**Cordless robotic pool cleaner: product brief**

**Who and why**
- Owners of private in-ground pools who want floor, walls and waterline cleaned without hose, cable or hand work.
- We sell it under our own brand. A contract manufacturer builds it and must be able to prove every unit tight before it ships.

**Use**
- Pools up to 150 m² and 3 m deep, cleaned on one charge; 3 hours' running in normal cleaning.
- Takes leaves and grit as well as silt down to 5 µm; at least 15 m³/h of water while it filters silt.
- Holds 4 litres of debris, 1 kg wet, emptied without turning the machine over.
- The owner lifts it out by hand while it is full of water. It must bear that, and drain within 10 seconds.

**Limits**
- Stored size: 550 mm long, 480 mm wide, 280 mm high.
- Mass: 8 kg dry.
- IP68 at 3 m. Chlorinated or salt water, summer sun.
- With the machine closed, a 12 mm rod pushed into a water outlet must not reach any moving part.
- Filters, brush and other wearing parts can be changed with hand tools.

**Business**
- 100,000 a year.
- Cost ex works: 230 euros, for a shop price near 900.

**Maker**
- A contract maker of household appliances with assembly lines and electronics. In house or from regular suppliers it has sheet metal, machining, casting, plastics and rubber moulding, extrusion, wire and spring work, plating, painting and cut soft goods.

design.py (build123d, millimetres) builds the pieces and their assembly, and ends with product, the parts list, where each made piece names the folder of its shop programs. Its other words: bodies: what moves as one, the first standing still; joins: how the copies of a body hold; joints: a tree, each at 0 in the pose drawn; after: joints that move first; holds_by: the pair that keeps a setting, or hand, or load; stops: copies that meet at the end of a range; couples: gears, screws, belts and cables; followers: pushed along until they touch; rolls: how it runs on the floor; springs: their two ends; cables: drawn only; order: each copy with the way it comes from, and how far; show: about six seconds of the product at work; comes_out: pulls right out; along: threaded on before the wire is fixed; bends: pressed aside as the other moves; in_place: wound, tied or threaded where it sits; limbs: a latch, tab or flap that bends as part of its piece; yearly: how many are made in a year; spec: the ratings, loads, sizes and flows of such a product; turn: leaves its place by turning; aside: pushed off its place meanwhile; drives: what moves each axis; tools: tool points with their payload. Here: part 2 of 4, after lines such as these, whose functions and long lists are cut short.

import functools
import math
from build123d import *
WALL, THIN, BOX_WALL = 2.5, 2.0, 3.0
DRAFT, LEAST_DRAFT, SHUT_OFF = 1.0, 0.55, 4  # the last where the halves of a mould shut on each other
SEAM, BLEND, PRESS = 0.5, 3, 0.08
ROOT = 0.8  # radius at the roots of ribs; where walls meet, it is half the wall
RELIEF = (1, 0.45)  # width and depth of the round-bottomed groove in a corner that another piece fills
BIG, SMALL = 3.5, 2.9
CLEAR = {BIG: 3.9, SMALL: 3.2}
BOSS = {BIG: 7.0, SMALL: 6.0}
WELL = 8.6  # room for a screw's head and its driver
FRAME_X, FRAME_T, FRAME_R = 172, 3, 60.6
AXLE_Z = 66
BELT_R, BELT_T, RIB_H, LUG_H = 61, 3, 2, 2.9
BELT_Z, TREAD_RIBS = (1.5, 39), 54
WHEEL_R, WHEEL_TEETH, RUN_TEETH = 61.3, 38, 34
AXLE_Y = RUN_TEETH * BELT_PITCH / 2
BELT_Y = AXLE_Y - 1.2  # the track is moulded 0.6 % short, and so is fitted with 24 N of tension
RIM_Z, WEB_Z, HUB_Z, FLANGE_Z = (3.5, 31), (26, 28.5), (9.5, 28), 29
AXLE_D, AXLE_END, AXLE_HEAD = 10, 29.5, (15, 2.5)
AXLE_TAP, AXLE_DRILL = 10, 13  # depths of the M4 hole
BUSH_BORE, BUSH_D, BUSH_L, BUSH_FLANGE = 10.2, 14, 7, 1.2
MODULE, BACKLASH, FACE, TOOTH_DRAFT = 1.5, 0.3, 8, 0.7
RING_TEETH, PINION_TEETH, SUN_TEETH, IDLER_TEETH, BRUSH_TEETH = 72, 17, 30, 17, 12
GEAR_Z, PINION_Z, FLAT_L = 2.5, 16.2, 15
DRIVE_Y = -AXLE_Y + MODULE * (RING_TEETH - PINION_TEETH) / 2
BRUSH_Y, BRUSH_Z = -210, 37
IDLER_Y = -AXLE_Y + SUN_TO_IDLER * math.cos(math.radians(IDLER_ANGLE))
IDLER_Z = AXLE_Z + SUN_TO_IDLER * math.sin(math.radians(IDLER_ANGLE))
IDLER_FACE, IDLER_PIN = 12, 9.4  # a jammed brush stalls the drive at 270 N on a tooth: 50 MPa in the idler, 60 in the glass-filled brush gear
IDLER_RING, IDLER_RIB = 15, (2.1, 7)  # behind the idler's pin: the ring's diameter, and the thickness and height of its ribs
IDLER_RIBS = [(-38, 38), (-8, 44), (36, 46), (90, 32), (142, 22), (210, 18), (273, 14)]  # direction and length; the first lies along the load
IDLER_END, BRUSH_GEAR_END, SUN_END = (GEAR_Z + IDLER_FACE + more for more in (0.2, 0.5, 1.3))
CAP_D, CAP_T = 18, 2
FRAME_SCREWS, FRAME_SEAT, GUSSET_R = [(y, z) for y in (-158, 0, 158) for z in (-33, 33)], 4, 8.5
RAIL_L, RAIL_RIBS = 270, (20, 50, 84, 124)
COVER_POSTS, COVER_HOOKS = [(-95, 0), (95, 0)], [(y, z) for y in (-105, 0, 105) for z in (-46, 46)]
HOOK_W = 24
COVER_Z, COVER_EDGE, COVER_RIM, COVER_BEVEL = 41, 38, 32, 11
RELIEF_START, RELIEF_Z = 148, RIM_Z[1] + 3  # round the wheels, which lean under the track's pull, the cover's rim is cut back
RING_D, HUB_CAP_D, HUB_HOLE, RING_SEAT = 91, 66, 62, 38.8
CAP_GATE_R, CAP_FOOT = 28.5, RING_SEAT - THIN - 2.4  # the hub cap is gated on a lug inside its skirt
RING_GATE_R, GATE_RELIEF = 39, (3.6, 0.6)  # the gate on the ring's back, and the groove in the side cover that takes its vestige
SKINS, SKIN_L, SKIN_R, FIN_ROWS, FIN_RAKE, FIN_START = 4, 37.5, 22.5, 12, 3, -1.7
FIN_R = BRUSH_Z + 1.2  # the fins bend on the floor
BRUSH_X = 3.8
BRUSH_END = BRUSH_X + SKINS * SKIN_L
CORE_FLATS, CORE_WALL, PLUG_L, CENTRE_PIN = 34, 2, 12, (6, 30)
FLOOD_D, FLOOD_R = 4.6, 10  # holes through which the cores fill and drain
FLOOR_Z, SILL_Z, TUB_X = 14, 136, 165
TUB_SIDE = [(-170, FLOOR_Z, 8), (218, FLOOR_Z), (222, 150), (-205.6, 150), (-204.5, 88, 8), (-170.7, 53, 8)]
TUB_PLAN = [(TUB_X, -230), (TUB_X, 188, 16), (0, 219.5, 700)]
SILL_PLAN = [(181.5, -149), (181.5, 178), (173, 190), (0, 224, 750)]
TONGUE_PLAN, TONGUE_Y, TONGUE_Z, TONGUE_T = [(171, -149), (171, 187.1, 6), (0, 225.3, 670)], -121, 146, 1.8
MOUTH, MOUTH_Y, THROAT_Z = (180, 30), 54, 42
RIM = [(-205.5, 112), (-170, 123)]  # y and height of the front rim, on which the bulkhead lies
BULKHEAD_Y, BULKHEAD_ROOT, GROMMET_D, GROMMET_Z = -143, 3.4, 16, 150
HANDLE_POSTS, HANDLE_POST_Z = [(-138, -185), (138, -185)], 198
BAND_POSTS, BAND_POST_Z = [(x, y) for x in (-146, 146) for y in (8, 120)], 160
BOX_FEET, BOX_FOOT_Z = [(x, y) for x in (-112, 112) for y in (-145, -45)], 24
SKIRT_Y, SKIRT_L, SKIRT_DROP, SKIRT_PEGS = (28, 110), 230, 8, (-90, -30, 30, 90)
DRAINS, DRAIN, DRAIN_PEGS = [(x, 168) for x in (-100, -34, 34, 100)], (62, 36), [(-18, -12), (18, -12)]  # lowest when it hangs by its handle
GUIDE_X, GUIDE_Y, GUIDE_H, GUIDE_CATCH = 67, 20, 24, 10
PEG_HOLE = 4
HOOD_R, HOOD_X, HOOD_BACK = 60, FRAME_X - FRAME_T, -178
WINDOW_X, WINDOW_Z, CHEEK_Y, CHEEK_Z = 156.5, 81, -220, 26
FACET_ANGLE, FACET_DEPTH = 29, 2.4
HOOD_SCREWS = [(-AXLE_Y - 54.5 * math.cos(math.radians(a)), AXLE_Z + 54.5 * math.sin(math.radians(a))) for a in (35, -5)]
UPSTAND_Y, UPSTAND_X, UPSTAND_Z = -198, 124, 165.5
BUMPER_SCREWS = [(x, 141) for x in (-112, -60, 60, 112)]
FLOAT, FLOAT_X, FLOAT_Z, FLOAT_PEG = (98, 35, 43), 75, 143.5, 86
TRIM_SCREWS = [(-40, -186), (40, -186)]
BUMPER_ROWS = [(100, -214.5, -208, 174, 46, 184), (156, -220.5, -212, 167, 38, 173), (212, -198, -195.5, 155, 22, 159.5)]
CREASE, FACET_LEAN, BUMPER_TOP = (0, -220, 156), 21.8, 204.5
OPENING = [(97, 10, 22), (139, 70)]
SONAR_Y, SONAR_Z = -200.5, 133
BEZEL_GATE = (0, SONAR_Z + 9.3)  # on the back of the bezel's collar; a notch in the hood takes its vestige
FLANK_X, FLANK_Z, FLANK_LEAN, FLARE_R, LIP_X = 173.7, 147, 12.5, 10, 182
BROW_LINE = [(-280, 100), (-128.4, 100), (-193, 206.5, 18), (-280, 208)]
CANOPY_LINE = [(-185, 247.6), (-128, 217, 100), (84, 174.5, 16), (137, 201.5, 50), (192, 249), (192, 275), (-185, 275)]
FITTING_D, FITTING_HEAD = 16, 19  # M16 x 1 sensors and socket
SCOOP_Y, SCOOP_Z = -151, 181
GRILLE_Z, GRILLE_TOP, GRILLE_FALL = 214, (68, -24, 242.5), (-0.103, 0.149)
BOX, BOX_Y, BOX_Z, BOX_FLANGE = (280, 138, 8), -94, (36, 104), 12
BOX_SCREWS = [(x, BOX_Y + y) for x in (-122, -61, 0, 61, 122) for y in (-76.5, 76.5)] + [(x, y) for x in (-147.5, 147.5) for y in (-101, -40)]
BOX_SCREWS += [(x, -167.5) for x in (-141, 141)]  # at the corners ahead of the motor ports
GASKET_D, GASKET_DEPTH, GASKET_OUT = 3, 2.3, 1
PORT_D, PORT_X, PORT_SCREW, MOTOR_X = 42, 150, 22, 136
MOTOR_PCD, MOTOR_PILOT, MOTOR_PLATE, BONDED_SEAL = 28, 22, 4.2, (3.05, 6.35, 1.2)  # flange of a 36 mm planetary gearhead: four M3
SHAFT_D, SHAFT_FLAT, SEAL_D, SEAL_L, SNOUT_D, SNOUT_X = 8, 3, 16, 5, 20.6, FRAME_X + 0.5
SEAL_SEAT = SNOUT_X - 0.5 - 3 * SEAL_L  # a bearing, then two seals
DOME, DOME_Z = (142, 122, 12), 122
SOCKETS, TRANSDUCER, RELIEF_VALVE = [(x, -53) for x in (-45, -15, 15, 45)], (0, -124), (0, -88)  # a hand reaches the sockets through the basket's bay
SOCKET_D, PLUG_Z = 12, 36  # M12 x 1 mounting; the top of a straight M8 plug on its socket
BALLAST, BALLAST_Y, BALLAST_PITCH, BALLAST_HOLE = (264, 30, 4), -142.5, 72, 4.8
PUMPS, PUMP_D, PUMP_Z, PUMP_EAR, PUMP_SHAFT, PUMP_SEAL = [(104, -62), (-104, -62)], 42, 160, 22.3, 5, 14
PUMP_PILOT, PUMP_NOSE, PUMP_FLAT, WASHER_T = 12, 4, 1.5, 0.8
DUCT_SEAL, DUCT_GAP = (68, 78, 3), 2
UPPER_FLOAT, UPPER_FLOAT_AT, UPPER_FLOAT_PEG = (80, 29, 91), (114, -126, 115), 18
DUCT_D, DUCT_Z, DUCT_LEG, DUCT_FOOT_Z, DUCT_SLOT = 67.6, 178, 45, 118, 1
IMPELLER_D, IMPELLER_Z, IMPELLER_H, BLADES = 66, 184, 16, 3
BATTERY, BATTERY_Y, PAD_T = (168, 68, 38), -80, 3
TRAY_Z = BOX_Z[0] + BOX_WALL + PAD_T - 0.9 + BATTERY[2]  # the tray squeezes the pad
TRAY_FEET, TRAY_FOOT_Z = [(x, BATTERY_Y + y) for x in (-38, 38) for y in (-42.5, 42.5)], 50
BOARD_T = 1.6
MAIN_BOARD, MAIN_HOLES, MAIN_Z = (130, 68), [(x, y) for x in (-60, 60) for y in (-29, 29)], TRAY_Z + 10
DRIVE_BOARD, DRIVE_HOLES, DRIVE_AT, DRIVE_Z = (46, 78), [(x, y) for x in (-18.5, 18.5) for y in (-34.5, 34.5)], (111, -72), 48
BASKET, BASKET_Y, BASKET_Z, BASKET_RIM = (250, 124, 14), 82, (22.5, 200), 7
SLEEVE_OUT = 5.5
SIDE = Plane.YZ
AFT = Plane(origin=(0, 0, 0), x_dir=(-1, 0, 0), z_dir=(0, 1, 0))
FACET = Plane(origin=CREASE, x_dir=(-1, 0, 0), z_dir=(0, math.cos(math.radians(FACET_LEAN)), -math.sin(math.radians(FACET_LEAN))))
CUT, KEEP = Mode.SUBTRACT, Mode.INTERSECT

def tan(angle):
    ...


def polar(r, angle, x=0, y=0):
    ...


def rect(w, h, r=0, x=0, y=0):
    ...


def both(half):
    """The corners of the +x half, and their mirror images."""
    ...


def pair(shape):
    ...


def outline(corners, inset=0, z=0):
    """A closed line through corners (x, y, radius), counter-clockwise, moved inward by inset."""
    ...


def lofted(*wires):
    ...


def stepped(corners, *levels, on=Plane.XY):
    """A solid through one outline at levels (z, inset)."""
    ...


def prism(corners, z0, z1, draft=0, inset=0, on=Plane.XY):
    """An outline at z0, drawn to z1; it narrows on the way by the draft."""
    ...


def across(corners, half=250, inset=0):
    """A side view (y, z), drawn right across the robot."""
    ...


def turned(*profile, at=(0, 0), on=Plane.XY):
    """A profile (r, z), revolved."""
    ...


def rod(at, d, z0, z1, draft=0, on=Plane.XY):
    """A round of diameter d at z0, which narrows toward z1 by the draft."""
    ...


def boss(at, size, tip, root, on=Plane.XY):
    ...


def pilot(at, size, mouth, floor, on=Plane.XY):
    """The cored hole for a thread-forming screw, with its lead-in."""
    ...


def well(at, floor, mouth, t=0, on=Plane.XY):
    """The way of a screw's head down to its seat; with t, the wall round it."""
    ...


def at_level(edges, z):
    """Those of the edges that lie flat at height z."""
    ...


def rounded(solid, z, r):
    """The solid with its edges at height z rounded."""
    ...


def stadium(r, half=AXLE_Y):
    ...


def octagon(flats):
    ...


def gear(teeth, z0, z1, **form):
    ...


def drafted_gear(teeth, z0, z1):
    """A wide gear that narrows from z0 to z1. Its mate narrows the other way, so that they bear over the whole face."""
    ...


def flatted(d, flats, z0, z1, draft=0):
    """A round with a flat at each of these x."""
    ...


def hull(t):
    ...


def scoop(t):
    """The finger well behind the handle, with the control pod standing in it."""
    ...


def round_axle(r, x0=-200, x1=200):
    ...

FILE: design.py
def hood_body(t, half=HOOD_X):
    facet = Plane(origin=(0, -AXLE_Y, AXLE_Z), x_dir=(1, 0, 0), z_dir=(0, *polar(1, 180 - FACET_ANGLE)))
    with BuildPart() as body:
        add(round_axle(HOOD_R - t, -half, half))
        add(prism(rect(296, 50, 10), HOOD_R - FACET_DEPTH - t, HOOD_R + 2, -60, -0.3 * t, on=facet), mode=CUT)
    return body.part


def hood_window():
    return prism(rect(2 * WINDOW_X, 2 * WINDOW_Z, 14), -200, -250, -DRAFT, on=AFT)


def behind_hood():
    rear = UPSTAND_Y + WALL
    return prism(both([(148, rear), (150, HOOD_BACK), (200, HOOD_BACK), (200, -90)]), 0, 200).fuse(across([(-250, -10), (-90, -10), *((y, CHEEK_Z + (y - CHEEK_Y) * tan(SHUT_OFF)) for y in (-90, -250))]))


def hood_upstand():
    return prism(rect(2 * UPSTAND_X, 66, 6, 0, UPSTAND_Z - 32), UPSTAND_Y + WALL, UPSTAND_Y, on=AFT) - round_axle(HOOD_R - 1)


def float_post(x, t):
    return rod((x, FLOAT_Z), 11.6 - 2 * t, UPSTAND_Y + (WALL if t < WALL else 0), UPSTAND_Y + FLOAT[2] - 8 - t, 0.7, AFT)


def make_brush_hood():
    rear = UPSTAND_Y + WALL
    with BuildPart() as hood:
        add(hood_body(0))
        add(hood_body(WALL), mode=CUT)
        add([behind_hood(), hood_window()], mode=CUT)
        # Upstand for bumper, sensor and floats, and shelf for the handle trim
        add(hood_upstand())
        fillet(hood.edges(Select.NEW).sort_by(SortBy.LENGTH)[-1], ROOT / 2)
        add(across([(rear, UPSTAND_Z - WALL - 0.1), (HOOD_BACK, UPSTAND_Z - WALL + 0.1), (HOOD_BACK, UPSTAND_Z - 0.1), (rear, UPSTAND_Z + 0.1)]) & prism(rect(104, 400), rear, HOOD_BACK, DRAFT, on=AFT))
        fillet(hood.edges().filter_by(lambda edge: abs(edge.length - 104) < 0.1 and abs((edge @ 0.5).Y - rear) < 0.01), ROOT)
        add([prism(both([(CLEAR[SMALL] / 2, y - 1.6, 1.5), (CLEAR[SMALL] / 2 + 0.2, y + 12)]), 160, 170).moved(Pos(x, 0)) for x, y in TRIM_SCREWS], mode=CUT)
        for x in (-FLOAT_PEG, FLOAT_PEG):
            add([float_post(x, 0), boss((x, FLOAT_Z), BIG, rear + FLOAT[2], rear + FLOAT[2] - 11, AFT)])
            add([float_post(x, WALL), pilot((x, FLOAT_Z), BIG, rear + FLOAT[2], rear + FLOAT[2] - 14, AFT)], mode=CUT)
        add([rod(at, CLEAR[BIG], UPSTAND_Y, rear, on=AFT) for at in BUMPER_SCREWS] + [rod((0, SONAR_Z), FITTING_D + 0.4, UPSTAND_Y, rear, on=AFT)], mode=CUT)
        add(rod(BEZEL_GATE, GATE_RELIEF[0], UPSTAND_Y, rear, on=AFT), mode=CUT)
        for y, z in HOOD_SCREWS:  # bosses for the side frames
            lug = prism([(y - 14, z - 3.7), (y + 3.3, z - 3.3, 3), (y + 3.3, z + 3.3, 3), (y - 14, z + 3.7)], WINDOW_X + 2, HOOD_X, on=SIDE)
            add(pair(lug & round_axle(HOOD_R - WALL / 2)))
        add([h for at in HOOD_SCREWS for h in pair(pilot(at, SMALL, HOOD_X, WINDOW_X + 2, SIDE))], mode=CUT)
    return hood.part


def bumper_section(z, nose, corner_y, corner_x, r, rear_x, t):
    slope = math.atan2(corner_y - nose, corner_x) * 1.5
    vertex = corner_y - corner_x * math.tan(slope)
    crown = (nose - vertex) / (1 / math.cos(slope) - 1)
    return outline(both([(0, vertex, crown), (corner_x, corner_y, r), (rear_x, -130)]), 1.05 * t, z)


@functools.cache
def bumper_form(t):
    return lofted(*(bumper_section(*row, t) for row in BUMPER_ROWS))


def sonar_cup(t):
    """The flared recess of the front sensor; with t, what lies that far outside it."""
    sections = [(-226, both([(55, 96), (34.5, 152, 8)])), (SONAR_Y + t, both([(21.5, 110), (18.5, 144, 6)]))]
    return AFT * lofted(*(outline(corners, -1.3 * t if k == 0 else -0.9 * t, y) for k, (y, corners) in enumerate(sections)))


def bumper_body(t):
    with BuildPart() as body:
        add(bumper_form(t))
        add(stepped(both(OPENING), (-4 + t, -7.9 - 0.3 * t), (3.2 + t, 6.3 - 0.3 * t), (5.5 + t, 7.5 - 0.3 * t), on=FACET), mode=CUT)
    return body.part


def bumper_windows():
    handle = FACET * Face(outline(both(OPENING), 10.5, 5.5))
    return [Solid.extrude(handle.moved(Pos(0, -10, 0)), (0, 25, 0)), sonar_cup(1.9)]


def round_bumper():
    """What bounds the bumper: the band above, the hood below, and the tracks."""
    track = prism(stadium(68), FRAME_X - 4.5, 200, -DRAFT, on=SIDE).moved(Pos(0, 0, AXLE_Z))
    with BuildPart() as limits:
        add(prism(rect(420, 180, 0, 0, -180), 60, 260))
        add(across(BROW_LINE, inset=SEAM), mode=CUT)
        add([round_axle(HOOD_R + 0.3), *pair(track), across([(-AXLE_Y, 90), (-90, 90), (-90, 128), (-AXLE_Y, AXLE_Z + HOOD_R - 0.5)], 200), *(prism(rect(420, 180, 0, 0, -180), *z) for z in ((60, 105), (BUMPER_TOP, 260)))])
    return limits.part


def make_bumper():
    with BuildPart() as room:
        add(bumper_body(WALL))
        add([boss(at, BIG, UPSTAND_Y, -225, AFT) for at in BUMPER_SCREWS], mode=CUT)
    with BuildPart() as bumper:
        add(bumper_body(0))
        add(room.part, mode=CUT)
        add(round_bumper(), mode=CUT)
        add(bumper_windows(), mode=CUT)
        add([pilot((x, z), BIG, UPSTAND_Y, UPSTAND_Y - 21 + abs(x) / 16, AFT) for x, z in BUMPER_SCREWS], mode=CUT)
    return bumper.part


def make_sensor_bezel():
    with BuildPart() as bezel:
        add(sonar_cup(1.6))
        add(rod((0, SONAR_Z), FITTING_D + 5, SONAR_Y + 1, UPSTAND_Y, on=AFT))
        add(sonar_cup(0), mode=CUT)
        add(bumper_form(-0.4), mode=KEEP)
        add([round_axle(HOOD_R + 0.3), rod((0, SONAR_Z), FITTING_D + 0.4, SONAR_Y, UPSTAND_Y, on=AFT)], mode=CUT)
    return bezel.part


def trough(t):
    """The way of the hand under the handle; with t, what lies that far outside it."""
    shape = lambda half, floor, flare, r: both([(half + 1.1 * t, floor - 1.1 * t, r + t), (half + 1.1 * t + 60 * flare, floor + 60)])
    return lofted(FACET * outline(shape(92, 20.3, 0.7, 14), z=8.6), FACET * outline(shape(78, 31, 0.62, 10), z=19 + 0.4 * t),
                  AFT * outline(shape(45, SCOOP_Z, 0.19, 3), z=SCOOP_Y - SEAM))


def make_handle_trim():
    with BuildPart() as trim:
        add(trough(WALL))
        add([boss(at, SMALL, UPSTAND_Z, 177) for at in TRIM_SCREWS])
        add([trough(0), prism(rect(300, 120, 0, 0, -180), 203.5, 260)], mode=CUT)
        add([pilot(at, SMALL, UPSTAND_Z, UPSTAND_Z + 10) for at in TRIM_SCREWS], mode=CUT)
    return trim.part


def make_float():
    with BuildPart() as block:
        add(prism(rect(*FLOAT[:2], 6), 0, FLOAT[2], 1.5))
        add(rod((FLOAT_PEG - FLOAT_X, 0), 12.6, 0, FLOAT[2], DRAFT), mode=CUT)
        add([rod((x - FLOAT_X, 0), 12, 0, 5, 5) for x, z in BUMPER_SCREWS if x > 0], mode=CUT)
    return block.part


def make_upper_float():
    with BuildPart() as block:
        add(prism(rect(*UPPER_FLOAT[:2], 6), 0, UPPER_FLOAT[2], DRAFT))
        add([rod((x, 0), BOSS[BIG] - 0.4, 0, 13, DRAFT) for x in (-UPPER_FLOAT_PEG, UPPER_FLOAT_PEG)], mode=CUT)
    return block.part


# ======== Running gear ========
def on_belt(part):
    """The place on the belt's inner face so far round it (0 to 1), from the top of the rear wheel forward; its y points outward."""
    middle = BELT_R + BELT_T / 2
    run, bend = 2 * BELT_Y, math.pi * middle
    half, s = divmod(part * 2 * (run + bend), run + bend)
    place = Pos(BELT_Y - s, BELT_R) if s <= run else Pos(-BELT_Y, 0) * Rot(Z=math.degrees((s - run) / middle)) * Pos(0, BELT_R)
    return Rot(Z=180 * half) * place


def make_track():
    (z0, z1), lugs, top = BELT_Z, WHEEL_TEETH + 2 * RUN_TEETH, BELT_T + RIB_H
    with BuildPart() as rib:
        add(prism(both([(4.4, BELT_T - 0.7), (2.9, top), (1.3, top), (0, top - 0.8)]), z0, z1))
        add(prism([(0, z0), (BELT_T, z0 + 0.5), (top + 0.3, z0 + 2), (top + 0.3, z1 - 5), (BELT_T - 0.8, z1 - 2)], -5, 5, on=SIDE), mode=KEEP)
    lug = prism(both([(1.9, -LUG_H), (2.8, 0.3)]), z0 + 1.5, FLANGE_Z - 0.6)
    with BuildPart() as track:
        add(stepped(stadium(BELT_R + BELT_T, BELT_Y), (z0, 0), (z1 - 2, 0), (z1, 1.4)))
        add(prism(stadium(BELT_R, BELT_Y), z0, z1), mode=CUT)
        add([on_belt((k + 0.5) / lugs) * lug for k in range(lugs)] + [on_belt((k + 0.25) / TREAD_RIBS) * rib.part for k in range(TREAD_RIBS)])
    return track.part


def wheel_windows():
    window = [(29, -6, 4), (47, -20, 5), (51.5, 0, 40), (47, 20, 5), (29, 6, 4)]
    return [prism(window, *WEB_Z).rotate(Axis.Z, 72 * k) for k in range(5)]


def make_wheel():
    """Its flange runs beside the lugs, and keeps the track from walking off."""
    (rim0, rim1), (web0, web1), (hub0, hub1) = RIM_Z, WEB_Z, HUB_Z
    sun, ring, root, seat, bore = SUN_END, web0 - FACE, WHEEL_R - LUG_H - 0.15, BUSH_L + 0.5, BUSH_D / 2
    cog = prism([(root - 1.2, -2.8), (WHEEL_R, -1.85), (WHEEL_R, 1.85), (root - 1.2, 2.8)], FLANGE_Z, rim0, TOOTH_DRAFT)
    with BuildPart() as inner_teeth:
        add(rod((0, 0), 113.5, ring, web0))
        add(gear(RING_TEETH, ring, web0, addendum=1.25, dedendum=0.85, backlash=-BACKLASH), mode=CUT)
    with BuildPart() as wheel:
        add(turned((bore + 0.3, hub0), (9.6, hub0), (9.7, sun - 0.5), (18, sun - 0.5), (18.2, GEAR_Z), (20, GEAR_Z), (20, sun), (24.2, sun), (24.4, web0),
                   (56, web0), (56.3, rim0), (root - 0.3, rim0), (root + 0.05, FLANGE_Z), (WHEEL_R, FLANGE_Z), (WHEEL_R - 0.1, rim1), (55.8, rim1), (55.7, web1), (22, web1), (21.8, sun + 2), (9.8, sun + 2),
                   (9.6, hub1), (bore + 0.3, hub1), (bore, hub1 - 0.3), (bore, hub1 - seat), (6, hub1 - seat), (6, hub0 + seat), (bore, hub0 + seat), (bore, hub0 + 0.3)))
        rings = {z: at_level(wheel.edges(), z).sort_by(SortBy.LENGTH) for z in (sun - 0.5, sun + 2, web0, web1)}
        fillet([*rings[sun - 0.5], *rings[sun + 2], rings[web0][0], rings[web1][-1]], WALL / 2)
        add(drafted_gear(SUN_TEETH, sun, GEAR_Z) - rod((0, 0), 38, 0, sun))
        add(inner_teeth.part)
        add([cog.rotate(Axis.Z, 90 + 360 * k / WHEEL_TEETH) for k in range(WHEEL_TEETH)])
        add([prism(rect(34, 1.8, 0, 39.5), web1, rim1, DRAFT).rotate(Axis.Z, 36 + 72 * k) for k in range(5)])
        add(wheel_windows(), mode=CUT)
    return wheel.part


def make_bush():
    r = (BUSH_D + PRESS) / 2
    with BuildPart() as bush:
        add(turned((BUSH_BORE / 2, -BUSH_L), (r - 0.4, -BUSH_L), (r, -BUSH_L + 1), (r, 0),
                   (9, 0), (9, BUSH_FLANGE), (BUSH_BORE / 2 + 0.4, BUSH_FLANGE), (BUSH_BORE / 2, BUSH_FLANGE - 0.4)))
    return bush.part


def axle_profile():
    r, (head_d, head_h) = AXLE_D / 2, AXLE_HEAD
    return [(0, -FRAME_T - head_h), (head_d / 2 - 0.4, -FRAME_T - head_h), (head_d / 2, -FRAME_T - head_h + 0.4), (head_d / 2, -FRAME_T),
            (r, -FRAME_T), (r, AXLE_END - 0.6), (r - 0.6, AXLE_END), (0, AXLE_END)]


def make_stub_axle():
    with BuildPart() as axle:
        add(turned(*axle_profile()))
        add(turned((0, AXLE_END), (2, AXLE_END), (2, AXLE_END - AXLE_TAP), (1.65, AXLE_END - AXLE_TAP), (1.65, AXLE_END - AXLE_DRILL), (0, AXLE_END - AXLE_DRILL - 1)), mode=CUT)
    return axle.part


def make_retaining_cap():
    with BuildPart() as cap:
        with BuildSketch():
            Circle(CAP_D / 2)
        extrude(amount=CAP_T)
        chamfer(cap.edges().sort_by(Axis.Z)[-1], 0.6)
        Hole(2.15)
    return cap.part


def make_pinion():
    seat, top = PINION_Z + 3, PINION_Z + FACE
    with BuildPart() as pinion:
        add(gear(PINION_TEETH, PINION_Z, top))
        add([rod((0, 0), 17.6, PINION_Z, seat, DRAFT), rod((0, 0), 17.6, top, seat + THIN, DRAFT)], mode=CUT)
        add(rod((0, 0), 13.6, seat, seat - FLAT_L, 0.6))
        add([flatted(SHAFT_D + 0.32, [SHAFT_FLAT + 0.16], seat - FLAT_L, seat, LEAST_DRAFT), rod((0, 0), 3.3, seat, top)], mode=CUT)
    return pinion.part


def make_idler():
    top, deep = GEAR_Z + IDLER_FACE, (IDLER_FACE - THIN) / 2
    with BuildPart() as idler:
        add(drafted_gear(IDLER_TEETH, GEAR_Z, top))
        add([turned((6.9, z), (9, z), (8.9, z + d), (7, z + d)) for z, d in ((GEAR_Z, deep), (top, -deep))], mode=CUT)
        add(rod((0, 0), IDLER_PIN + 0.25, GEAR_Z, top, LEAST_DRAFT), mode=CUT)
    return idler.part


def make_brush_gear():
    start, top = BUSH_FLANGE + 0.3, BRUSH_GEAR_END
    with BuildPart() as wheel:
        add(drafted_gear(BRUSH_TEETH, top, GEAR_Z))
        add(rod((0, 0), 13.2, GEAR_Z, start, 3))
        add([flatted(9.1, [-3.55, 3.55], start, top - THIN, LEAST_DRAFT), rod((0, 0), CLEAR[SMALL], start, top)], mode=CUT)
    return wheel.part


def hook_slot(x, y):
    return rect(HOOK_W + 2, 4.4, 0, x, y - math.copysign(1.2, y))


def frame_socket(at, t=0):
    """It takes a boss of the chassis closely, so that the screw bears no weight; those at the ends leave it free lengthwise. With t, the wall round it."""
    d = BOSS[BIG] + 0.2
    return prism(rect(d + (1.2 if at[0] else 0), d, d / 2, *at), FRAME_SEAT + t, -FRAME_T, -0.7, -t)


def idler_ribs():
    """A ring and ribs on the frame's inner face keep the idler's pin upright when the brush jams."""
    (thick, high), r = IDLER_RIB, IDLER_RING / 2
    top = -FRAME_T - high
    with BuildPart() as star:
        add(rod((0, 0), IDLER_RING, -FRAME_T, top, LEAST_DRAFT))
        for angle, length in IDLER_RIBS:
            side = [(0, -FRAME_T), (0, top), (r, top), (length - 0.1, -FRAME_T - 1), (length, -FRAME_T)]
            add(Rot(Z=angle) * (prism(side, -5, 5, on=Plane.XZ) & prism(rect(200, thick), -FRAME_T, top, LEAST_DRAFT)))
        add(rod((0, 0), IDLER_RING - 2 * thick, -FRAME_T, top, -LEAST_DRAFT), mode=CUT)
        add(Rot(Z=IDLER_RIBS[0][0]) * prism(rect(IDLER_RING - thick, thick), -FRAME_T, top, LEAST_DRAFT))
    return star.part


def make_left_frame():
    brush, idler = (BRUSH_Y, BRUSH_Z - AXLE_Z), (IDLER_Y, IDLER_Z - AXLE_Z)
    boss_end = HUB_Z[0] - BUSH_FLANGE - 0.3
    with BuildPart() as frame:
        add(prism(stadium(FRAME_R), -FRAME_T, 0))
        for y in (-AXLE_Y, AXLE_Y):
            add(rod((y, 0), 16.2, 0, boss_end, DRAFT))
            add([lofted(outline(rect(30, 2)), outline(rect(18, 1.7), z=boss_end - 1)).rotate(Axis.Z, a).moved(Pos(y, 0)) for a in (45, 135)])
        for s in (-1, 1):  # rails under the belt's runs
            add(prism(rect(RAIL_L, 2.8, 0, 0, s * (BELT_R - LUG_H - 1.8)), 0, RIM_Z[1] - 2, 0.7))
            add([prism(rect(2.4, 14, 0, end * y, s * 50), 0, 20, DRAFT) for y in RAIL_RIBS for end in (-1, 1)])
        add([frame_socket(at, WALL) for at in FRAME_SCREWS] + [rod(at, 17, 0, 6, DRAFT) for at in COVER_POSTS])
        add([rod(idler, IDLER_PIN + 3.6, 0, GEAR_Z - 0.1, DRAFT), rod(idler, IDLER_PIN, GEAR_Z - 0.1, IDLER_END, LEAST_DRAFT), rod(brush, BUSH_D + 5.4, -FRAME_T, -BUSH_L, DRAFT)])
        plate = frame.faces().sort_by(SortBy.AREA)[-2]
        fillet([edge for wire in plate.inner_wires() for edge in wire.edges()], ROOT)
        add(Pos(*idler) * idler_ribs())
        back = frame.faces().sort_by(SortBy.AREA)[-1]
        fillet([edge for wire in back.inner_wires() for edge in wire.edges()], ROOT / 2)
        add([frame_socket(at) for at in FRAME_SCREWS] + [rod(at, 12.2, 0, 6, -3) for at in COVER_POSTS], mode=CUT)
        add([prism(rect(CLEAR[BIG] + (0.8 if y else 0), CLEAR[BIG], CLEAR[BIG] / 2, y, z), FRAME_SEAT, FRAME_SEAT + WALL) for y, z in FRAME_SCREWS], mode=CUT)
        add([rod((y, z - AXLE_Z), CLEAR[SMALL], -FRAME_T, 0) for y, z in HOOD_SCREWS], mode=CUT)
        add([rod((y, 0), AXLE_D - PRESS, -FRAME_T, boss_end) for y in (-AXLE_Y, AXLE_Y)] + [rod(brush, BUSH_D, -BUSH_L, 0), pilot(idler, BIG, IDLER_END, -1.3)], mode=CUT)
        add(rod((DRIVE_Y, 0), SNOUT_D + 0.4, 0, -FRAME_T, -5), mode=CUT)
        add([prism(hook_slot(*at), -FRAME_T, 0) for at in COVER_HOOKS], mode=CUT)
    return frame.part


def make_right_frame():
    with BuildPart() as frame:
        add(make_left_frame())
        mirror(about=Plane.XZ, mode=Mode.REPLACE)
    return frame.part


def cover_body(t):
    with BuildPart() as body:
        add(stepped(stadium(FRAME_R, BELT_Y), (COVER_RIM - t, t), (COVER_EDGE - 0.8 * t, t + 0.2), (COVER_Z - t, COVER_BEVEL + 0.15 * t)))
        if t == WALL:
            fillet(at_level(body.edges(), COVER_EDGE - 0.8 * t), WALL / 2)
        add(rod((-AXLE_Y, 0), RING_D + 0.4 + 1.6 * t, RING_SEAT - 0.8 * t, COVER_Z + 1, -DRAFT), mode=CUT)
        if t == WALL:
            fillet(at_level(body.edges(Select.NEW), COVER_Z - t), ROOT)
    return body.part


def cover_hook(x, y):
    """A snap hook that reaches through the side frame; its square barb points away from the middle. A blade frees the lower row from under the robot."""
    face, root, under = abs(y) + 0.9, COVER_Z - 1.5, -FRAME_T - 0.1
    side = [(face - 2, root), (face - 1.6, under - 3), (face - 0.6, under - 3), (face + 0.9, under - 0.6), (face + 0.9, under), (face, under), (face + 1.1, root)]
    hook = across(side) & prism(rect(HOOK_W, 200, 0, x), under - 3.2, root, -0.6)
    return hook if y > 0 else hook.mirror(Plane.XZ)


def wheel_reliefs():
    """The room that the cover's rim leaves to the wheels."""
    ramp, end = RELIEF_Z - COVER_RIM, 2 * AXLE_Y
    return pair(prism([(RELIEF_START, COVER_RIM), (RELIEF_START + ramp, RELIEF_Z), (end, RELIEF_Z), (end, COVER_RIM)], -200, 200, on=Plane.XZ))


def make_side_cover():
    (wide, deep), r = GATE_RELIEF, RING_GATE_R
    relief = turned((r - wide / 2, RING_SEAT - deep), (r + wide / 2, RING_SEAT - deep), (r + wide / 2 + 1, RING_SEAT), (r - wide / 2 - 1, RING_SEAT), at=(-AXLE_Y, 0))
    with BuildPart() as cover:
        add(cover_body(0))
        add([cover_body(WALL), rod((-AXLE_Y, 0), HUB_HOLE, 30, COVER_Z), relief, *wheel_reliefs()], mode=CUT)
        add([rod(at, 12, 0, COVER_Z - 1, -0.6) for at in COVER_POSTS] + [cover_hook(*at) for at in COVER_HOOKS])
        fillet(cover.edges(Select.NEW), ROOT)
        add([rod(at, 9.4, 0, COVER_Z - WALL, 0.6) for at in COVER_POSTS], mode=CUT)
    return cover.part


def make_trim_ring():
    r0, r1, top = HUB_CAP_D / 2, RING_D / 2, COVER_Z + 0.3
    with BuildPart() as ring:
        add(turned((HUB_HOLE / 2 + 0.6, RING_SEAT), (r1, RING_SEAT), (r1 - 0.05, top - 0.5), (r1 - 0.6, top), (r0 + 0.4, top), (r0, top - 0.4), (r0, RING_SEAT + 1), (HUB_HOLE / 2 + 0.6, RING_SEAT + 1)))
    return ring.part

def make_hub_cap():
    r, skirt, under, top = HUB_CAP_D / 2 - 0.2, HUB_HOLE / 2 - 0.1, RING_SEAT - THIN, COVER_Z + 0.2
    with BuildPart() as cap:
        add(turned((0, top), (r - 0.3, top), (r, top - 0.3), (r, RING_SEAT + 1), (skirt, RING_SEAT + 1), (skirt, under), (skirt + 0.5, under - 0.1), (skirt + 0.5, under - 0.5),
                   (skirt - 0.4, CAP_FOOT), (skirt - 1.3, CAP_FOOT), (skirt - 1.5, top - THIN), (0, top - THIN)))
        add(prism(rect(3, 1.4, 0, CAP_GATE_R + 0.4), CAP_FOOT, top - THIN, -LEAST_DRAFT))
    return cap.part


# ======== Brush. Its pieces are drawn along z, outward from the robot's middle. ========
def make_brush_skin():
    half = SKIN_L / 2
    with BuildPart() as fin:
        add(prism([(SKIN_R - 1, -1.3), (FIN_R - 0.3, FIN_RAKE - 0.8), (FIN_R - 0.3, FIN_RAKE + 0.8), (SKIN_R - 1, 1.3)], 0, half))
        add(prism([(SKIN_R - 2, 0.7), (FIN_R, 2.6), (FIN_R, half - 1.8), (SKIN_R - 2, half - 0.7)], -6, 6, on=Plane.XZ), mode=KEEP)
    with BuildPart() as skin:
        add(turned((0, 0), (SKIN_R - 0.6, 0), (SKIN_R, 0.6), (SKIN_R, SKIN_L - 0.6), (SKIN_R - 0.6, SKIN_L), (0, SKIN_L)))
        add(prism(octagon(CORE_FLATS), 0, SKIN_L), mode=CUT)
        add([Rot(Z=FIN_START + 360 * k / FIN_ROWS) * Pos(0, 0, z) * fin.part for k in range(FIN_ROWS) for z in (0, half)])
    return skin.part


def make_brush_core():
    with BuildPart() as core:
        with BuildSketch():
            Polygon(*octagon(CORE_FLATS), align=None)
            Polygon(*octagon(CORE_FLATS - 2 * CORE_WALL), align=None, mode=CUT)
        extrude(amount=SKINS * SKIN_L)
    return core.part


def plug_spigot(z0, z1):
    bore = octagon(CORE_FLATS - 2 * CORE_WALL)
    return prism(bore, z0, z1, LEAST_DRAFT, -PRESS / 2) - prism(bore, z0, z1, -DRAFT, THIN)


def plug_roots(plug, z):
    """The corners on the flange at height z, all but that round the spigot, where the core's end bears."""
    return at_level(plug.edges(), z).filter_by(lambda edge: math.hypot((edge @ 0.5).X, (edge @ 0.5).Y) < CORE_FLATS / 2 - CORE_WALL - THIN / 2)


def spigot_relief(z0, z1):
    """A round-bottomed groove in the flange, which rounds that root and leaves the core's end its seat."""
    bore = octagon(CORE_FLATS - 2 * CORE_WALL)
    return rounded(prism(bore, z0, z1, inset=-PRESS / 2 - RELIEF[0]) - prism(bore, z0, z1, inset=-PRESS / 2), z1, ROOT / 2)


def flood_holes(z0, z1):
    return [rod(polar(FLOOD_R, 90 * k), FLOOD_D, z0 - ROOT, z1 + ROOT) for k in range(4)]


def make_inner_plug():
    floor = CENTRE_PIN[1] / 2 + 0.4
    with BuildPart() as plug:
        add([rod((0, 0), 2 * SKIN_R - 2, BRUSH_X - 1.6, BRUSH_X), plug_spigot(BRUSH_X, BRUSH_X + PLUG_L), rod((0, 0), 11, BRUSH_X, CENTRE_PIN[1] / 2 + WALL, DRAFT)])
        fillet(plug_roots(plug, BRUSH_X), ROOT)
        add(rounded(rod((0, 0), CENTRE_PIN[0] + 0.2, floor, 0, -LEAST_DRAFT), floor, ROOT), mode=CUT)  # blind, so that the pin is captive
        add([*flood_holes(0, BRUSH_X), spigot_relief(BRUSH_X, BRUSH_X - RELIEF[1])], mode=CUT)
    return plug.part


def make_drive_plug():
    flange, shoulder, step, end = BRUSH_END + THIN, FRAME_X - BUSH_L - 0.3, FRAME_X + BUSH_FLANGE + 0.3, FRAME_X + BRUSH_GEAR_END - THIN
    with BuildPart() as plug:
        add([rod((0, 0), 2 * SKIN_R - 2, BRUSH_END, flange), plug_spigot(BRUSH_END, BRUSH_END - PLUG_L), rod((0, 0), 14, flange, shoulder, DRAFT)])
        fillet(plug_roots(plug, BRUSH_END) + plug_roots(plug, flange), ROOT)
        add([rod((0, 0), AXLE_D + 0.05, shoulder, step, LEAST_DRAFT), flatted(9, [-3.5, 3.5], step, end, LEAST_DRAFT)])
        fillet(at_level(plug.edges(), shoulder).sort_by(SortBy.LENGTH)[0], ROOT / 2)
        hollow = turned((0, BRUSH_END), (4.4, BRUSH_END), (4.2, shoulder - 2), (2.6, shoulder - 2), (2.4, step - 2), (0, step - 2))
        add([rounded(rounded(hollow, shoulder - 2, 0.7), step - 2, 0.7), pilot((0, 0), SMALL, end, step - 2)], mode=CUT)
        add([*flood_holes(BRUSH_END, flange), spigot_relief(BRUSH_END, BRUSH_END + RELIEF[1])], mode=CUT)
    return plug.part


# ======== Chassis, all of it ========
def tub_body(t):
    with BuildPart() as body:
        add(across(TUB_SIDE, inset=t))
        add(stepped(both(TUB_PLAN), (10 + 0.4 * t, 12 + t), (20 + 0.4 * t, 2 + t), (145, t - 0.2)), mode=KEEP)
        if t == WALL:
            fillet(body.edges().filter_by(lambda edge: (edge @ 0.5).Z < SILL_Z), WALL / 2)
    return body.part


def tub_hollows(t):
    """Wells, posts and throat, all cored from below; with t, the wall round them."""
    return [*(well(at, HANDLE_POST_Z - WALL, 50, t) for at in HANDLE_POSTS), *(well(at, BAND_POST_Z - 13, FLOOR_Z, t) for at in BAND_POSTS),
            *(well(at, BOX_FOOT_Z - WALL, FLOOR_Z, t) for at in BOX_FEET), prism(rect(*MOUTH, 3, 0, MOUTH_Y), THROAT_Z, FLOOR_Z, -4, -t)]


def shaft_notch(inset=0):
    slot = SNOUT_D / 2 + 0.6
    return across([(DRIVE_Y - slot, AXLE_Z - slot, slot - 1), (DRIVE_Y + slot, AXLE_Z - slot, slot - 1), (DRIVE_Y + slot + 1.5, 140), (DRIVE_Y - slot - 1.5, 140)], inset=inset)


def over_tub():
    """All above the rim, the sill and the notches for the drive shafts."""
    line = [(-250, 100), (BRUSH_Y - 8.9, 100), *RIM, (DRIVE_Y, RIM[1][1]), (DRIVE_Y, SILL_Z), (260, SILL_Z)]
    return across([*line, (260, 230), (-250, 230)]) + shaft_notch()


def brush_support():
    side = [(BRUSH_Y - 8, BRUSH_Z - 8, 7.5), (-170, BRUSH_Z - 2), (-170, 55), (-203.5, 89), (-203.7, 115), (BRUSH_Y - 9, 115)]
    return across(side) & prism(rect(2.8, 200, 0, 0, -200), BRUSH_Z - 9, 116, -LEAST_DRAFT)


def skirt_pegs():
    return [(x, y) for y in SKIRT_Y for x in SKIRT_PEGS]


def frame_boss(at):
    """A boss for a side frame, with a cross of gussets on which the frame bears."""
    cross = [prism(rect(*size, 0, *at), TUB_X - WALL, FRAME_X - FRAME_T, DRAFT, on=SIDE) for size in ((2 * GUSSET_R, 1.8), (1.8, 2 * GUSSET_R))]
    return turned((0, TUB_X - WALL), (BOSS[BIG] / 2 + 0.17, TUB_X - WALL), (BOSS[BIG] / 2, FRAME_X + FRAME_SEAT - 0.5), (BOSS[BIG] / 2 - 0.5, FRAME_X + FRAME_SEAT), (0, FRAME_X + FRAME_SEAT), at=at, on=SIDE).fuse(*cross)


def sill_tongue():
    """It stands inside the band along the flanks and the tail: it locates the band, and hangs the chassis on it when the robot is carried."""
    body = prism(both(TONGUE_PLAN), TONGUE_Z, SILL_Z, -4)
    with BuildPart() as tongue:
        add([body, prism(rect(400, 500), SILL_Z - 1, SILL_Z)])
        fillet(at_level(tongue.edges(), SILL_Z).filter_by(lambda edge: abs((edge @ 0.5).X) < LIP_X and TONGUE_Y < (edge @ 0.5).Y < 240), WALL / 2)
        add(prism(rect(400, 400, 0, 0, SILL_PLAN[1][1] - 210), SILL_Z, TONGUE_Z), mode=KEEP)  # round the tail the band leaves no room for that root
        add(body)
        add([rounded(prism(both(TONGUE_PLAN), TONGUE_Z, SILL_Z, DRAFT, TONGUE_T), SILL_Z, WALL / 2), prism(rect(400, 100, 0, 0, TONGUE_Y - 50), SILL_Z, TONGUE_Z, -5)], mode=CUT)
    return tongue.part


def filter_guides():
    """Fins round the seat of the fine filter, whose slopes lead it there."""
    floor, seat, fins = FLOOR_Z + WALL - 1, BASKET_Z[0] - THIN, []
    for k in range(4):
        edge, along = BASKET[k % 2] / 2 + SLEEVE_OUT - (BASKET_Z[1] - seat) * tan(DRAFT) + 0.5, (GUIDE_Y, GUIDE_X)[k % 2]
        side = [(edge - 0.1, floor), (edge + GUIDE_CATCH + 2, floor), (edge + GUIDE_CATCH + 1.2, seat + GUIDE_H), (edge + GUIDE_CATCH, seat + GUIDE_H), (edge + 0.1, seat + 4)]
        fin = prism(side, -5, 5, on=Plane.XZ) & prism(rect(400, 2), floor, seat + GUIDE_H, LEAST_DRAFT)
        fins += [Pos(0, BASKET_Y) * Rot(Z=90 * k) * Pos(0, s * along) * fin for s in (-1, 1)]
    return fins


def make_chassis():
    inside, seat = FLOOR_Z + WALL, BASKET_Z[0] - THIN
    side_bosses = [(y, AXLE_Z + z) for y, z in FRAME_SCREWS]
    with BuildPart() as posts:
        add(tub_hollows(WALL) + [boss(at, BIG, BAND_POST_Z, BAND_POST_Z - 11) for at in BAND_POSTS])
        add(tub_body(WALL / 2).fuse(prism(rect(316, 400), 100, 220)), mode=KEEP)
    with BuildPart() as tub:
        add([tub_body(0), brush_support()])
        add(stepped(both(SILL_PLAN), (SILL_Z - 2.8, 16), (SILL_Z - 2.3, 0), (SILL_Z, 0)))
        fillet(tub.edges(Select.NEW).filter_by(lambda edge: (edge @ 0.5).Z < SILL_Z - 2 and (edge @ 0.5).Y > DRIVE_Y), WALL / 2)
        add([tub_body(WALL), over_tub()], mode=CUT)
        add(posts.part)
        fillet(tub.edges(Select.NEW), WALL / 2)
        add(sill_tongue())
        add([b for at in side_bosses for b in pair(frame_boss(at))])
        add(pair(prism(rect(2, 100, 0, BASKET[0] / 2 - 3, BASKET_Y), inside - 1, seat, DRAFT)) + filter_guides())  # seat of the fine filter
        fillet(at_level(tub.edges(Select.NEW), inside), ROOT)
        add(tub_hollows(0), mode=CUT)
        add([h for at in side_bosses for h in pair(pilot(at, BIG, FRAME_X + FRAME_SEAT, TUB_X - 0.5, SIDE))], mode=CUT)
        add([pilot(at, BIG, BAND_POST_Z, BAND_POST_Z - 14) for at in BAND_POSTS], mode=CUT)
        add([rod(at, CLEAR[BIG], z - 4, z) for places, z in ((HANDLE_POSTS, HANDLE_POST_Z), (BOX_FEET, BOX_FOOT_Z)) for at in places], mode=CUT)
        add([rod(at, PEG_HOLE, FLOOR_Z, inside) for at in skirt_pegs() + [(x + u, y + v) for x, y in DRAINS for u, v in DRAIN_PEGS]], mode=CUT)
        add([prism(rect(15, 18, 3, x + u, y + 4), FLOOR_Z, inside) for x, y in DRAINS for u in (-18, 0, 18)], mode=CUT)
        add(rod((BRUSH_Y, BRUSH_Z), CENTRE_PIN[0] - PRESS, -3, 3, on=SIDE), mode=CUT)
    return tub.part


def bulkhead_sides():
    """The stretch of each side, above the rim, that the bulkhead closes."""
    return prism(rect(2 * LIP_X - 1, SNOUT_D + 3, 0, 0, DRIVE_Y), RIM[1][1], SILL_Z, LEAST_DRAFT)


def make_bulkhead():
    """It parts the pumps' suction room from the open nose, and its tongues fill the notches over the drive shafts."""
    foot, rear, play = RIM[1][1], BULKHEAD_Y + BULKHEAD_ROOT / 2, 0.4
    with BuildPart() as wall:
        add(hull(WALL + play))
        add([across(CANOPY_LINE, inset=-WALL - play), scoop(WALL + play), prism(rect(400, 500), 100, SILL_Z)], mode=CUT)
        add(prism(rect(2 * TUB_X - 3, 40, 0, 0, BULKHEAD_Y), foot, SILL_Z))
        add(prism(rect(400, BULKHEAD_ROOT, 0, 0, BULKHEAD_Y), foot, 230, LEAST_DRAFT), mode=KEEP)
    shelf = across([*RIM, (rear, foot), (rear - 0.5, foot + WALL), (RIM[1][0] - 0.4, foot + WALL), (RIM[0][0] + 0.1, RIM[0][1] + WALL)], TUB_X - 0.5)
    side = [(TUB_X - 3.1, foot), (TUB_X - 0.1, foot), (TUB_X + 0.1, SILL_Z - 2.4), (LIP_X, SILL_Z - 2.4), (LIP_X, SILL_Z), (TUB_X - 2.8, SILL_Z)]
    tongue = shaft_notch(0.25) & prism(rect(3, 40, 0, TUB_X - 1.6, DRIVE_Y), foot, AXLE_Z + 4, LEAST_DRAFT)
    with BuildPart() as bulkhead:
        add([shelf, wall.part, *pair(prism(side, -200, 200, on=Plane.XZ) & bulkhead_sides()), *pair(tongue)])
        fillet(at_level(bulkhead.edges(), foot + WALL).filter_by(lambda edge: edge.length > 300 and abs((edge @ 0.5).Y - BULKHEAD_Y) < BULKHEAD_ROOT).sort_by(Axis.Y)[0], WALL / 2)
        add([rod(at, WELL + 2 * WALL + 2.6, 100, foot + WALL) for at in HANDLE_POSTS], mode=CUT)
        add([rod((DRIVE_Y, AXLE_Z), SNOUT_D + 1, -200, 200, on=SIDE), rod((0, GROMMET_Z), GROMMET_D, BULKHEAD_Y - 3, BULKHEAD_Y + 3, on=AFT)], mode=CUT)
    return bulkhead.part


def pull_peg(at):
    """A rubber peg that is pulled through the chassis floor."""
    r = PEG_HOLE / 2
    return turned((0, 0), (r, 0), (r, WALL), (r + 0.7, WALL), (r - 0.8, WALL + 3), (0, WALL + 3), at=at)


def make_suction_skirt():
    with BuildPart() as skirt:
        add(across([(-6, -2), (3.5, -2), (4.6, -SKIRT_DROP), (5.8, -SKIRT_DROP), (6, 0), (-6, 0)], SKIRT_L / 2))
        add([pull_peg((x, 0)) for x in SKIRT_PEGS])
    return skirt.part


def make_drain_flap():
    with BuildPart() as flap:
        with BuildSketch():
            RectangleRounded(*DRAIN, 4)
        extrude(amount=-1.5)
        add([pull_peg(at) for at in DRAIN_PEGS])
    return flap.part


# ======== Dry box and pumps, all of it ========
BOX_PLAN, DOME_PLAN = rect(*BOX, 0, BOX_Y), rect(*DOME, 0, BOX_Y)
PORT_SCREWS = [(u, v) for u in (-PORT_SCREW, PORT_SCREW) for v in (-PORT_SCREW, PORT_SCREW)]
MOTOR_SCREWS = [polar(MOTOR_PCD / 2, 90 * k) for k in range(4)]
PUMP_SCREWS = [(x + s * math.copysign(PUMP_EAR, x), y - s * PUMP_EAR) for x, y in PUMPS for s in (-1, 1)]
DUCT_LEGS = [polar(DUCT_LEG, 120 * k) for k in range(3)]
DUCT_SCREWS = [(x + u * math.copysign(1, x), y + v) for x, y in PUMPS for u, v in DUCT_LEGS]
DRIVE_SCREWS = [(s * DRIVE_AT[0] + u, DRIVE_AT[1] + v) for s in (1, -1) for u, v in DRIVE_HOLES]
FLOAT_PEGS = [(s * UPPER_FLOAT_AT[0] + x, UPPER_FLOAT_AT[1]) for s in (1, -1) for x in (-UPPER_FLOAT_PEG, UPPER_FLOAT_PEG)]
BALLAST_SCREWS = [(s * BALLAST_PITCH / 2, BALLAST_Y) for s in (-1, 1)]
BOX_FLOOR, COVER_TOP = (z + BOX_WALL for z in BOX_Z)


def box_body(t):
    return rounded(prism(BOX_PLAN, BOX_Z[1], BOX_Z[0] + t, DRAFT, t), BOX_Z[0] + t, 1.5 * BOX_WALL - t)


def port_bore():
    return rod((DRIVE_Y, AXLE_Z), PORT_D + 0.3, MOTOR_X - 8, PORT_X, -0.6, SIDE)


def make_motor_box():
    (bottom, top), floor = BOX_Z, BOX_FLOOR
    port_bosses = [(DRIVE_Y + u, AXLE_Z + v) for u, v in PORT_SCREWS]
    with BuildPart() as box:
        add(box_body(0))
        add(stepped(BOX_PLAN, (top - 4.3, 1), (top - 4, -BOX_FLANGE), (top, -BOX_FLANGE - 0.1)))
        fillet(box.edges(Select.NEW), BOX_WALL / 2)
        add([prism(rect(2.7, BOX[1] - 4, 0, x, BOX_Y), floor, bottom - 7.5, DRAFT) for x in range(-120, 121, 24)])  # against 3 m of water
        fillet(box.edges(Select.NEW), ROOT)
        add([boss(at, BIG, top - 12, top - 3) for at in BOX_SCREWS] + [boss(at, BIG, BOX_FOOT_Z, bottom + 1) for at in BOX_FEET] + [boss(at, BIG, floor - 13.5, bottom + 1) for at in BALLAST_SCREWS])
        add(pair(rod((DRIVE_Y, AXLE_Z), PORT_D + 8, PORT_X, MOTOR_X - 2, -DRAFT, SIDE)) + [b for at in port_bosses for b in pair(boss(at, BIG, PORT_X, MOTOR_X - 2, SIDE))])
        add([box_body(BOX_WALL), *pair(port_bore())], mode=CUT)
        add([boss(at, BIG, TRAY_FOOT_Z, floor - 1) for at in TRAY_FEET] + [boss(at, SMALL, DRIVE_Z, floor - 1) for at in DRIVE_SCREWS])
        for s in (-1, 1):  # cradle for the battery
            add([prism(rect(2, 40, 0, s * (BATTERY[0] / 2 + 1.2), BATTERY_Y), floor - 1, floor + 14, DRAFT), prism(rect(40, 2, 0, 0, BATTERY_Y + s * (BATTERY[1] / 2 + 1.2)), floor - 1, floor + 9, DRAFT)])
        groove = prism(BOX_PLAN, top - GASKET_DEPTH, top, inset=-GASKET_OUT - 1.9) - prism(BOX_PLAN, top - GASKET_DEPTH, top, inset=-GASKET_OUT + 1.9)
        add(rounded(groove, top - GASKET_DEPTH, ROOT / 2), mode=CUT)
        add([pilot(at, BIG, top, top - 12) for at in BOX_SCREWS] + [pilot(at, BIG, BOX_FOOT_Z, bottom) for at in BOX_FEET], mode=CUT)
        add([pilot(at, BIG, TRAY_FOOT_Z, floor - 0.5) for at in TRAY_FEET] + [pilot(at, SMALL, DRIVE_Z, floor) for at in DRIVE_SCREWS] + [pilot(at, BIG, floor, floor - 10.5) for at in BALLAST_SCREWS], mode=CUT)
        add([h for at in port_bosses for h in pair(pilot(at, BIG, PORT_X, PORT_X - 10.5, SIDE))], mode=CUT)
    return box.part


def make_box_gasket():
    with BuildPart() as gasket:
        path = outline(rect(*BOX), -GASKET_OUT)
        with BuildSketch(Plane(origin=path @ 0, z_dir=path % 0)):
            Circle(GASKET_D / 2)
        sweep(path=path)
    return gasket.part


def box_cover_domes(t):
    """The dome over the board and the wells of the pump motors, t under their outer faces."""
    dome, well_top, r = DOME_Z - t, PUMP_Z + BOX_WALL - t, 1.5 * BOX_WALL - t
    return [rounded(prism(DOME_PLAN, BOX_Z[1], dome, 4, t), dome, r), *(rounded(rod(at, PUMP_D + 2.2 + 2 * (BOX_WALL - t), BOX_Z[1], well_top, 0.7), well_top, r) for at in PUMPS)]


def pump_bore(at):
    """The seat of the motor's pilot and, in line with it, that of the two seals."""
    pilot_r, seal_r, seal = PUMP_PILOT / 2, PUMP_SEAL / 2, PUMP_Z + BOX_WALL
    top = seal + 2 * SEAL_L + 0.5
    return turned((0, PUMP_Z), (pilot_r + 0.5, PUMP_Z), (pilot_r, PUMP_Z + 0.5), (pilot_r, seal), (seal_r, seal), (seal_r, top - 0.5), (seal_r + 0.5, top), (0, top), at=at)


def well_gussets():
    """They tie each pump's well to the bosses of its duct, so that the two stay in line when the depth bends the cover."""
    side = [(PUMP_D / 2 + 2.5, COVER_TOP - 1), (DUCT_LEG, COVER_TOP - 1), (DUCT_LEG, DUCT_FOOT_Z - 2.5), (DUCT_LEG - 7.5, DUCT_FOOT_Z - 2.5), (PUMP_D / 2 + 2.5, DUCT_FOOT_Z + 14)]
    gusset = prism(side, -2, 2, on=Plane.XZ) & prism(rect(200, 2.3), COVER_TOP - 1, DUCT_FOOT_Z + 14, LEAST_DRAFT)
    return [g for k in range(len(DUCT_LEGS)) for g in pair(Pos(*PUMPS[0]) * Rot(Z=120 * k) * gusset)]


def box_cover_ribs():
    """On the dome, under the floats, and over the gasket, which they keep squeezed between the screws."""
    over_gasket = [plan for s in (-1, 1) for plan in (rect(BOX[0] - 10, 2.6, 0, 0, BOX_Y + s * (BOX[1] / 2 + GASKET_OUT)), rect(2.6, BOX[1] - 10, 0, s * (BOX[0] / 2 + GASKET_OUT), BOX_Y))]
    return [*(prism(rect(2.4, DOME[1] - 26, 0, x, BOX_Y + 2.5), DOME_Z - 1, DOME_Z + 9, DRAFT) for x in (-60, -30, 30, 60)),
            *(prism(rect(62, 2.2, 0, s * 105, UPPER_FLOAT_AT[1] + y), COVER_TOP - 1, UPPER_FLOAT_AT[2], DRAFT) for s in (-1, 1) for y in (-10, 10)),
            *(prism(plan, COVER_TOP - 1, COVER_TOP + 7, DRAFT) for plan in over_gasket)]


def make_box_cover():
    base, seal = BOX_Z[1], PUMP_Z + BOX_WALL
    with BuildPart() as cover:
        add(prism(BOX_PLAN, base, COVER_TOP, inset=-BOX_FLANGE))
        add(box_cover_domes(0))
        fillet(at_level(cover.edges(Select.NEW), COVER_TOP), BOX_WALL / 2)
        add([rod(at, PUMP_SEAL + 5.4, seal + 2 * SEAL_L + 0.5, seal - 1, -DRAFT) for at in PUMPS])
        fillet(cover.edges(Select.NEW), BOX_WALL / 2)
        add(box_cover_ribs())
        fillet(cover.edges(Select.NEW), ROOT)
        add([boss(at, BIG, DUCT_FOOT_Z, COVER_TOP - 1) for at in DUCT_SCREWS] + [rod(at, BOSS[SMALL] + 0.6, COVER_TOP + 7, COVER_TOP - 1, -DRAFT) for at in PUMP_SCREWS])
        add(well_gussets())
        add([boss(at, BIG, UPPER_FLOAT_AT[2] + 12, COVER_TOP - 1) for at in FLOAT_PEGS])
        add([rod(at, 4, UPPER_FLOAT_AT[2] + 12, COVER_TOP, DRAFT) for at in FLOAT_PEGS], mode=CUT)
        add(box_cover_domes(BOX_WALL), mode=CUT)
        add([pump_bore(at) for at in PUMPS], mode=CUT)
        add([rod(at, CLEAR[BIG], base, COVER_TOP) for at in BOX_SCREWS] + [rod(at, d, DOME_Z - 4, DOME_Z) for at, d in [*((socket, SOCKET_D + 0.3) for socket in [*SOCKETS, RELIEF_VALVE]), (TRANSDUCER, FITTING_D + 0.3)]], mode=CUT)
        add([pilot(at, BIG, DUCT_FOOT_Z, COVER_TOP - 0.5) for at in DUCT_SCREWS] + [pilot(at, SMALL, base, COVER_TOP + 5.3) for at in PUMP_SCREWS], mode=CUT)
    return cover.part


def make_seal_housing():
    """Drawn along z, outward from the robot's middle."""
    r, back, seat, plate = PORT_D / 2, PORT_X + 3.5, SEAL_SEAT, MOTOR_X + MOTOR_PLATE
    with BuildPart() as housing:
        add(prism(rect(2 * PORT_SCREW + 9, 2 * PORT_SCREW + 9, 5), PORT_X, back, DRAFT))
        add(turned((0, MOTOR_X), (r - 0.7, MOTOR_X), (r - 0.15, MOTOR_X + 0.8), (r, PORT_X), (0, PORT_X)))
        add(rounded(rod((0, 0), 2 * (r - 2.5), plate, back, -0.6), plate, WALL / 2), mode=CUT)
        add(rounded(turned((r, PORT_X), (r + 3.3, PORT_X), (r + 3.2, PORT_X + 1.5), (r + 0.2, PORT_X + 1.5)), PORT_X + 1.5, ROOT / 2), mode=CUT)
        add(rod((0, 0), SNOUT_D, SNOUT_X, MOTOR_X + 3, -LEAST_DRAFT))
        add(turned((0, MOTOR_X), (7.1, MOTOR_X), (6.9, seat), (SEAL_D / 2, seat), (SEAL_D / 2, SNOUT_X - 0.5), (SEAL_D / 2 + 0.5, SNOUT_X), (0, SNOUT_X)), mode=CUT)
        add(rod((0, 0), MOTOR_PILOT + 0.15, MOTOR_X, MOTOR_X + 2.2), mode=CUT)
        add([rod(at, 3.2, MOTOR_X, MOTOR_X + MOTOR_PLATE) for at in MOTOR_SCREWS] + [rod(at, CLEAR[BIG], PORT_X, back) for at in PORT_SCREWS], mode=CUT)
    return housing.part


def make_ballast():
    with BuildPart() as plate:
        with BuildSketch():
            RectangleRounded(*BALLAST[:2], 6)
            with GridLocations(BALLAST_PITCH, 0, 2, 1):
                Circle(BALLAST_HOLE / 2, mode=CUT)
        extrude(amount=BALLAST[2])
    return plate.part


def make_battery_tray():
    top, feet = TRAY_Z + WALL, [(x, y) for x, y in TRAY_FEET]
    posts = [(u, BATTERY_Y + v) for u, v in MAIN_HOLES]
    with BuildPart() as tray:
        add(prism(both([(48, BATTERY_Y - 52, 8), (48, BATTERY_Y - 36, 2), (68, BATTERY_Y - 36, 4), (68, BATTERY_Y + 50.5, 4)]), TRAY_Z, top))
        add([well(at, TRAY_FOOT_Z + WALL, top, WALL) for at in feet] + [boss(at, SMALL, MAIN_Z, top - 1) for at in posts])
        add([well(at, TRAY_FOOT_Z + WALL, top) for at in feet] + [pilot(at, SMALL, MAIN_Z, TRAY_Z + 1) for at in posts], mode=CUT)
        add([rod(at, CLEAR[BIG], TRAY_FOOT_Z, TRAY_FOOT_Z + WALL) for at in feet] + [prism(rect(40, 44, 6, x, BATTERY_Y), TRAY_Z, top) for x in (-26, 26)], mode=CUT)
    return tray.part


def make_battery_pad():
    with BuildPart() as pad:
        with BuildSketch():
            RectangleRounded(BATTERY[0] - 4, BATTERY[1] - 4, 4)
        extrude(amount=PAD_T)
    return pad.part


def duct_height():
    return GRILLE_Z - WALL - DUCT_GAP - DUCT_Z


def make_duct():
    """Three radial slots take the cover's bosses: they centre the duct on the impeller, however the two mouldings shrink."""
    r, high, foot = DUCT_D / 2, duct_height(), DUCT_FOOT_Z - DUCT_Z
    seat, hole = (rect(d + DUCT_SLOT, d, d / 2, DUCT_LEG) for d in (BOSS[BIG] + 0.16, CLEAR[BIG]))
    collar = prism(seat, foot, foot - 2, 3, -2.1) - stepped(seat, (foot, 0), (foot - 1.4, 0), (foot - 2, -0.5))
    with BuildPart() as duct:
        add(turned((0, 0), (r + 7, 0), (r + 7, WALL), (r + 4.2, WALL), (r + 2.5, 5), (r + 2, high), (0, high)))
        add([rod(at, 18, 0, WALL) for at in DUCT_LEGS] + [well(at, foot + WALL, 1, WALL) for at in DUCT_LEGS])
        add([Rot(Z=120 * k) * collar for k in range(len(DUCT_LEGS))])
        add(turned((0, 0), (r + 3.5, 0), (r + 1.2, 1.6), (r + 0.15, 4.5), (r - 0.15, high), (0, high)), mode=CUT)
        add([well(at, foot + WALL, WALL) for at in DUCT_LEGS] + [Rot(Z=120 * k) * prism(hole, foot, foot + WALL) for k in range(len(DUCT_LEGS))], mode=CUT)
    return duct.part


def make_duct_seal():
    return ring(*DUCT_SEAL)


# radius, half chord, half rise: a pitch of 34 mm, which takes 0.06 N m at 2800 rpm
BLADE_ROWS = [(8.5, 5, 3.2), (20, 8, 2.2), (IMPELLER_D / 2 + 1, 10, 1.6)]
BLADE_T, BLADE_EDGE = 1.9, 0.8


def blades(under=False, lean=0):
    """The blades of the impeller, or all that lies under them, which may widen downward by a lean."""
    sections = []
    for r, chord, rise in BLADE_ROWS:
        mid, slant = IMPELLER_H / 2, math.hypot(1, rise / chord)
        stations = [(-1, BLADE_EDGE), (-0.3, BLADE_T), (0.5, BLADE_T), (1, BLADE_EDGE)]
        side = [(f * chord, mid - f * rise + way * t * slant / 2) for way in (-1, 1) for f, t in stations[::-way]]
        if under:
            side = [(-chord - (mid + rise + 5) * tan(lean), -5), (chord + (mid - rise + 5) * tan(lean), -5), (chord, mid - rise), (-chord, mid + rise)]
        sections.append(Wire.make_polygon([(r, y, z) for y, z in side]))
    return [lofted(*sections).rotate(Axis.Z, 360 * k / BLADES) for k in range(BLADES)]


def make_impeller():
    with BuildPart() as hub:
        add(rod((0, 0), 22.4, 0, IMPELLER_H, 0.6))
        add(blades(under=True), mode=CUT)  # under the blades the draft runs the other way
        add(rod((0, 0), 22, IMPELLER_H, 0, 0.6))
    with BuildPart() as impeller:
        add(blades())
        add(rod((0, 0), IMPELLER_D, -1, IMPELLER_H + 1), mode=KEEP)
        add(hub.part)
        add(turned((4.6, 0), (8.8, 0), (8.6, IMPELLER_H - WALL), (4.8, IMPELLER_H - WALL)), mode=CUT)
        add(flatted(PUMP_NOSE + 0.15, [PUMP_FLAT + 0.08], 0, IMPELLER_H), mode=CUT)
    return impeller.part


def bare_board(size, holes):
    with BuildPart() as board:
        with BuildSketch():
            RectangleRounded(*size, 2)
            with Locations(*holes):
                Circle(1.6, mode=CUT)
        extrude(amount=BOARD_T)
    return board.part


def make_main_board():
    return bare_board(MAIN_BOARD, MAIN_HOLES)


def make_drive_board():
    return bare_board(DRIVE_BOARD, DRIVE_HOLES)
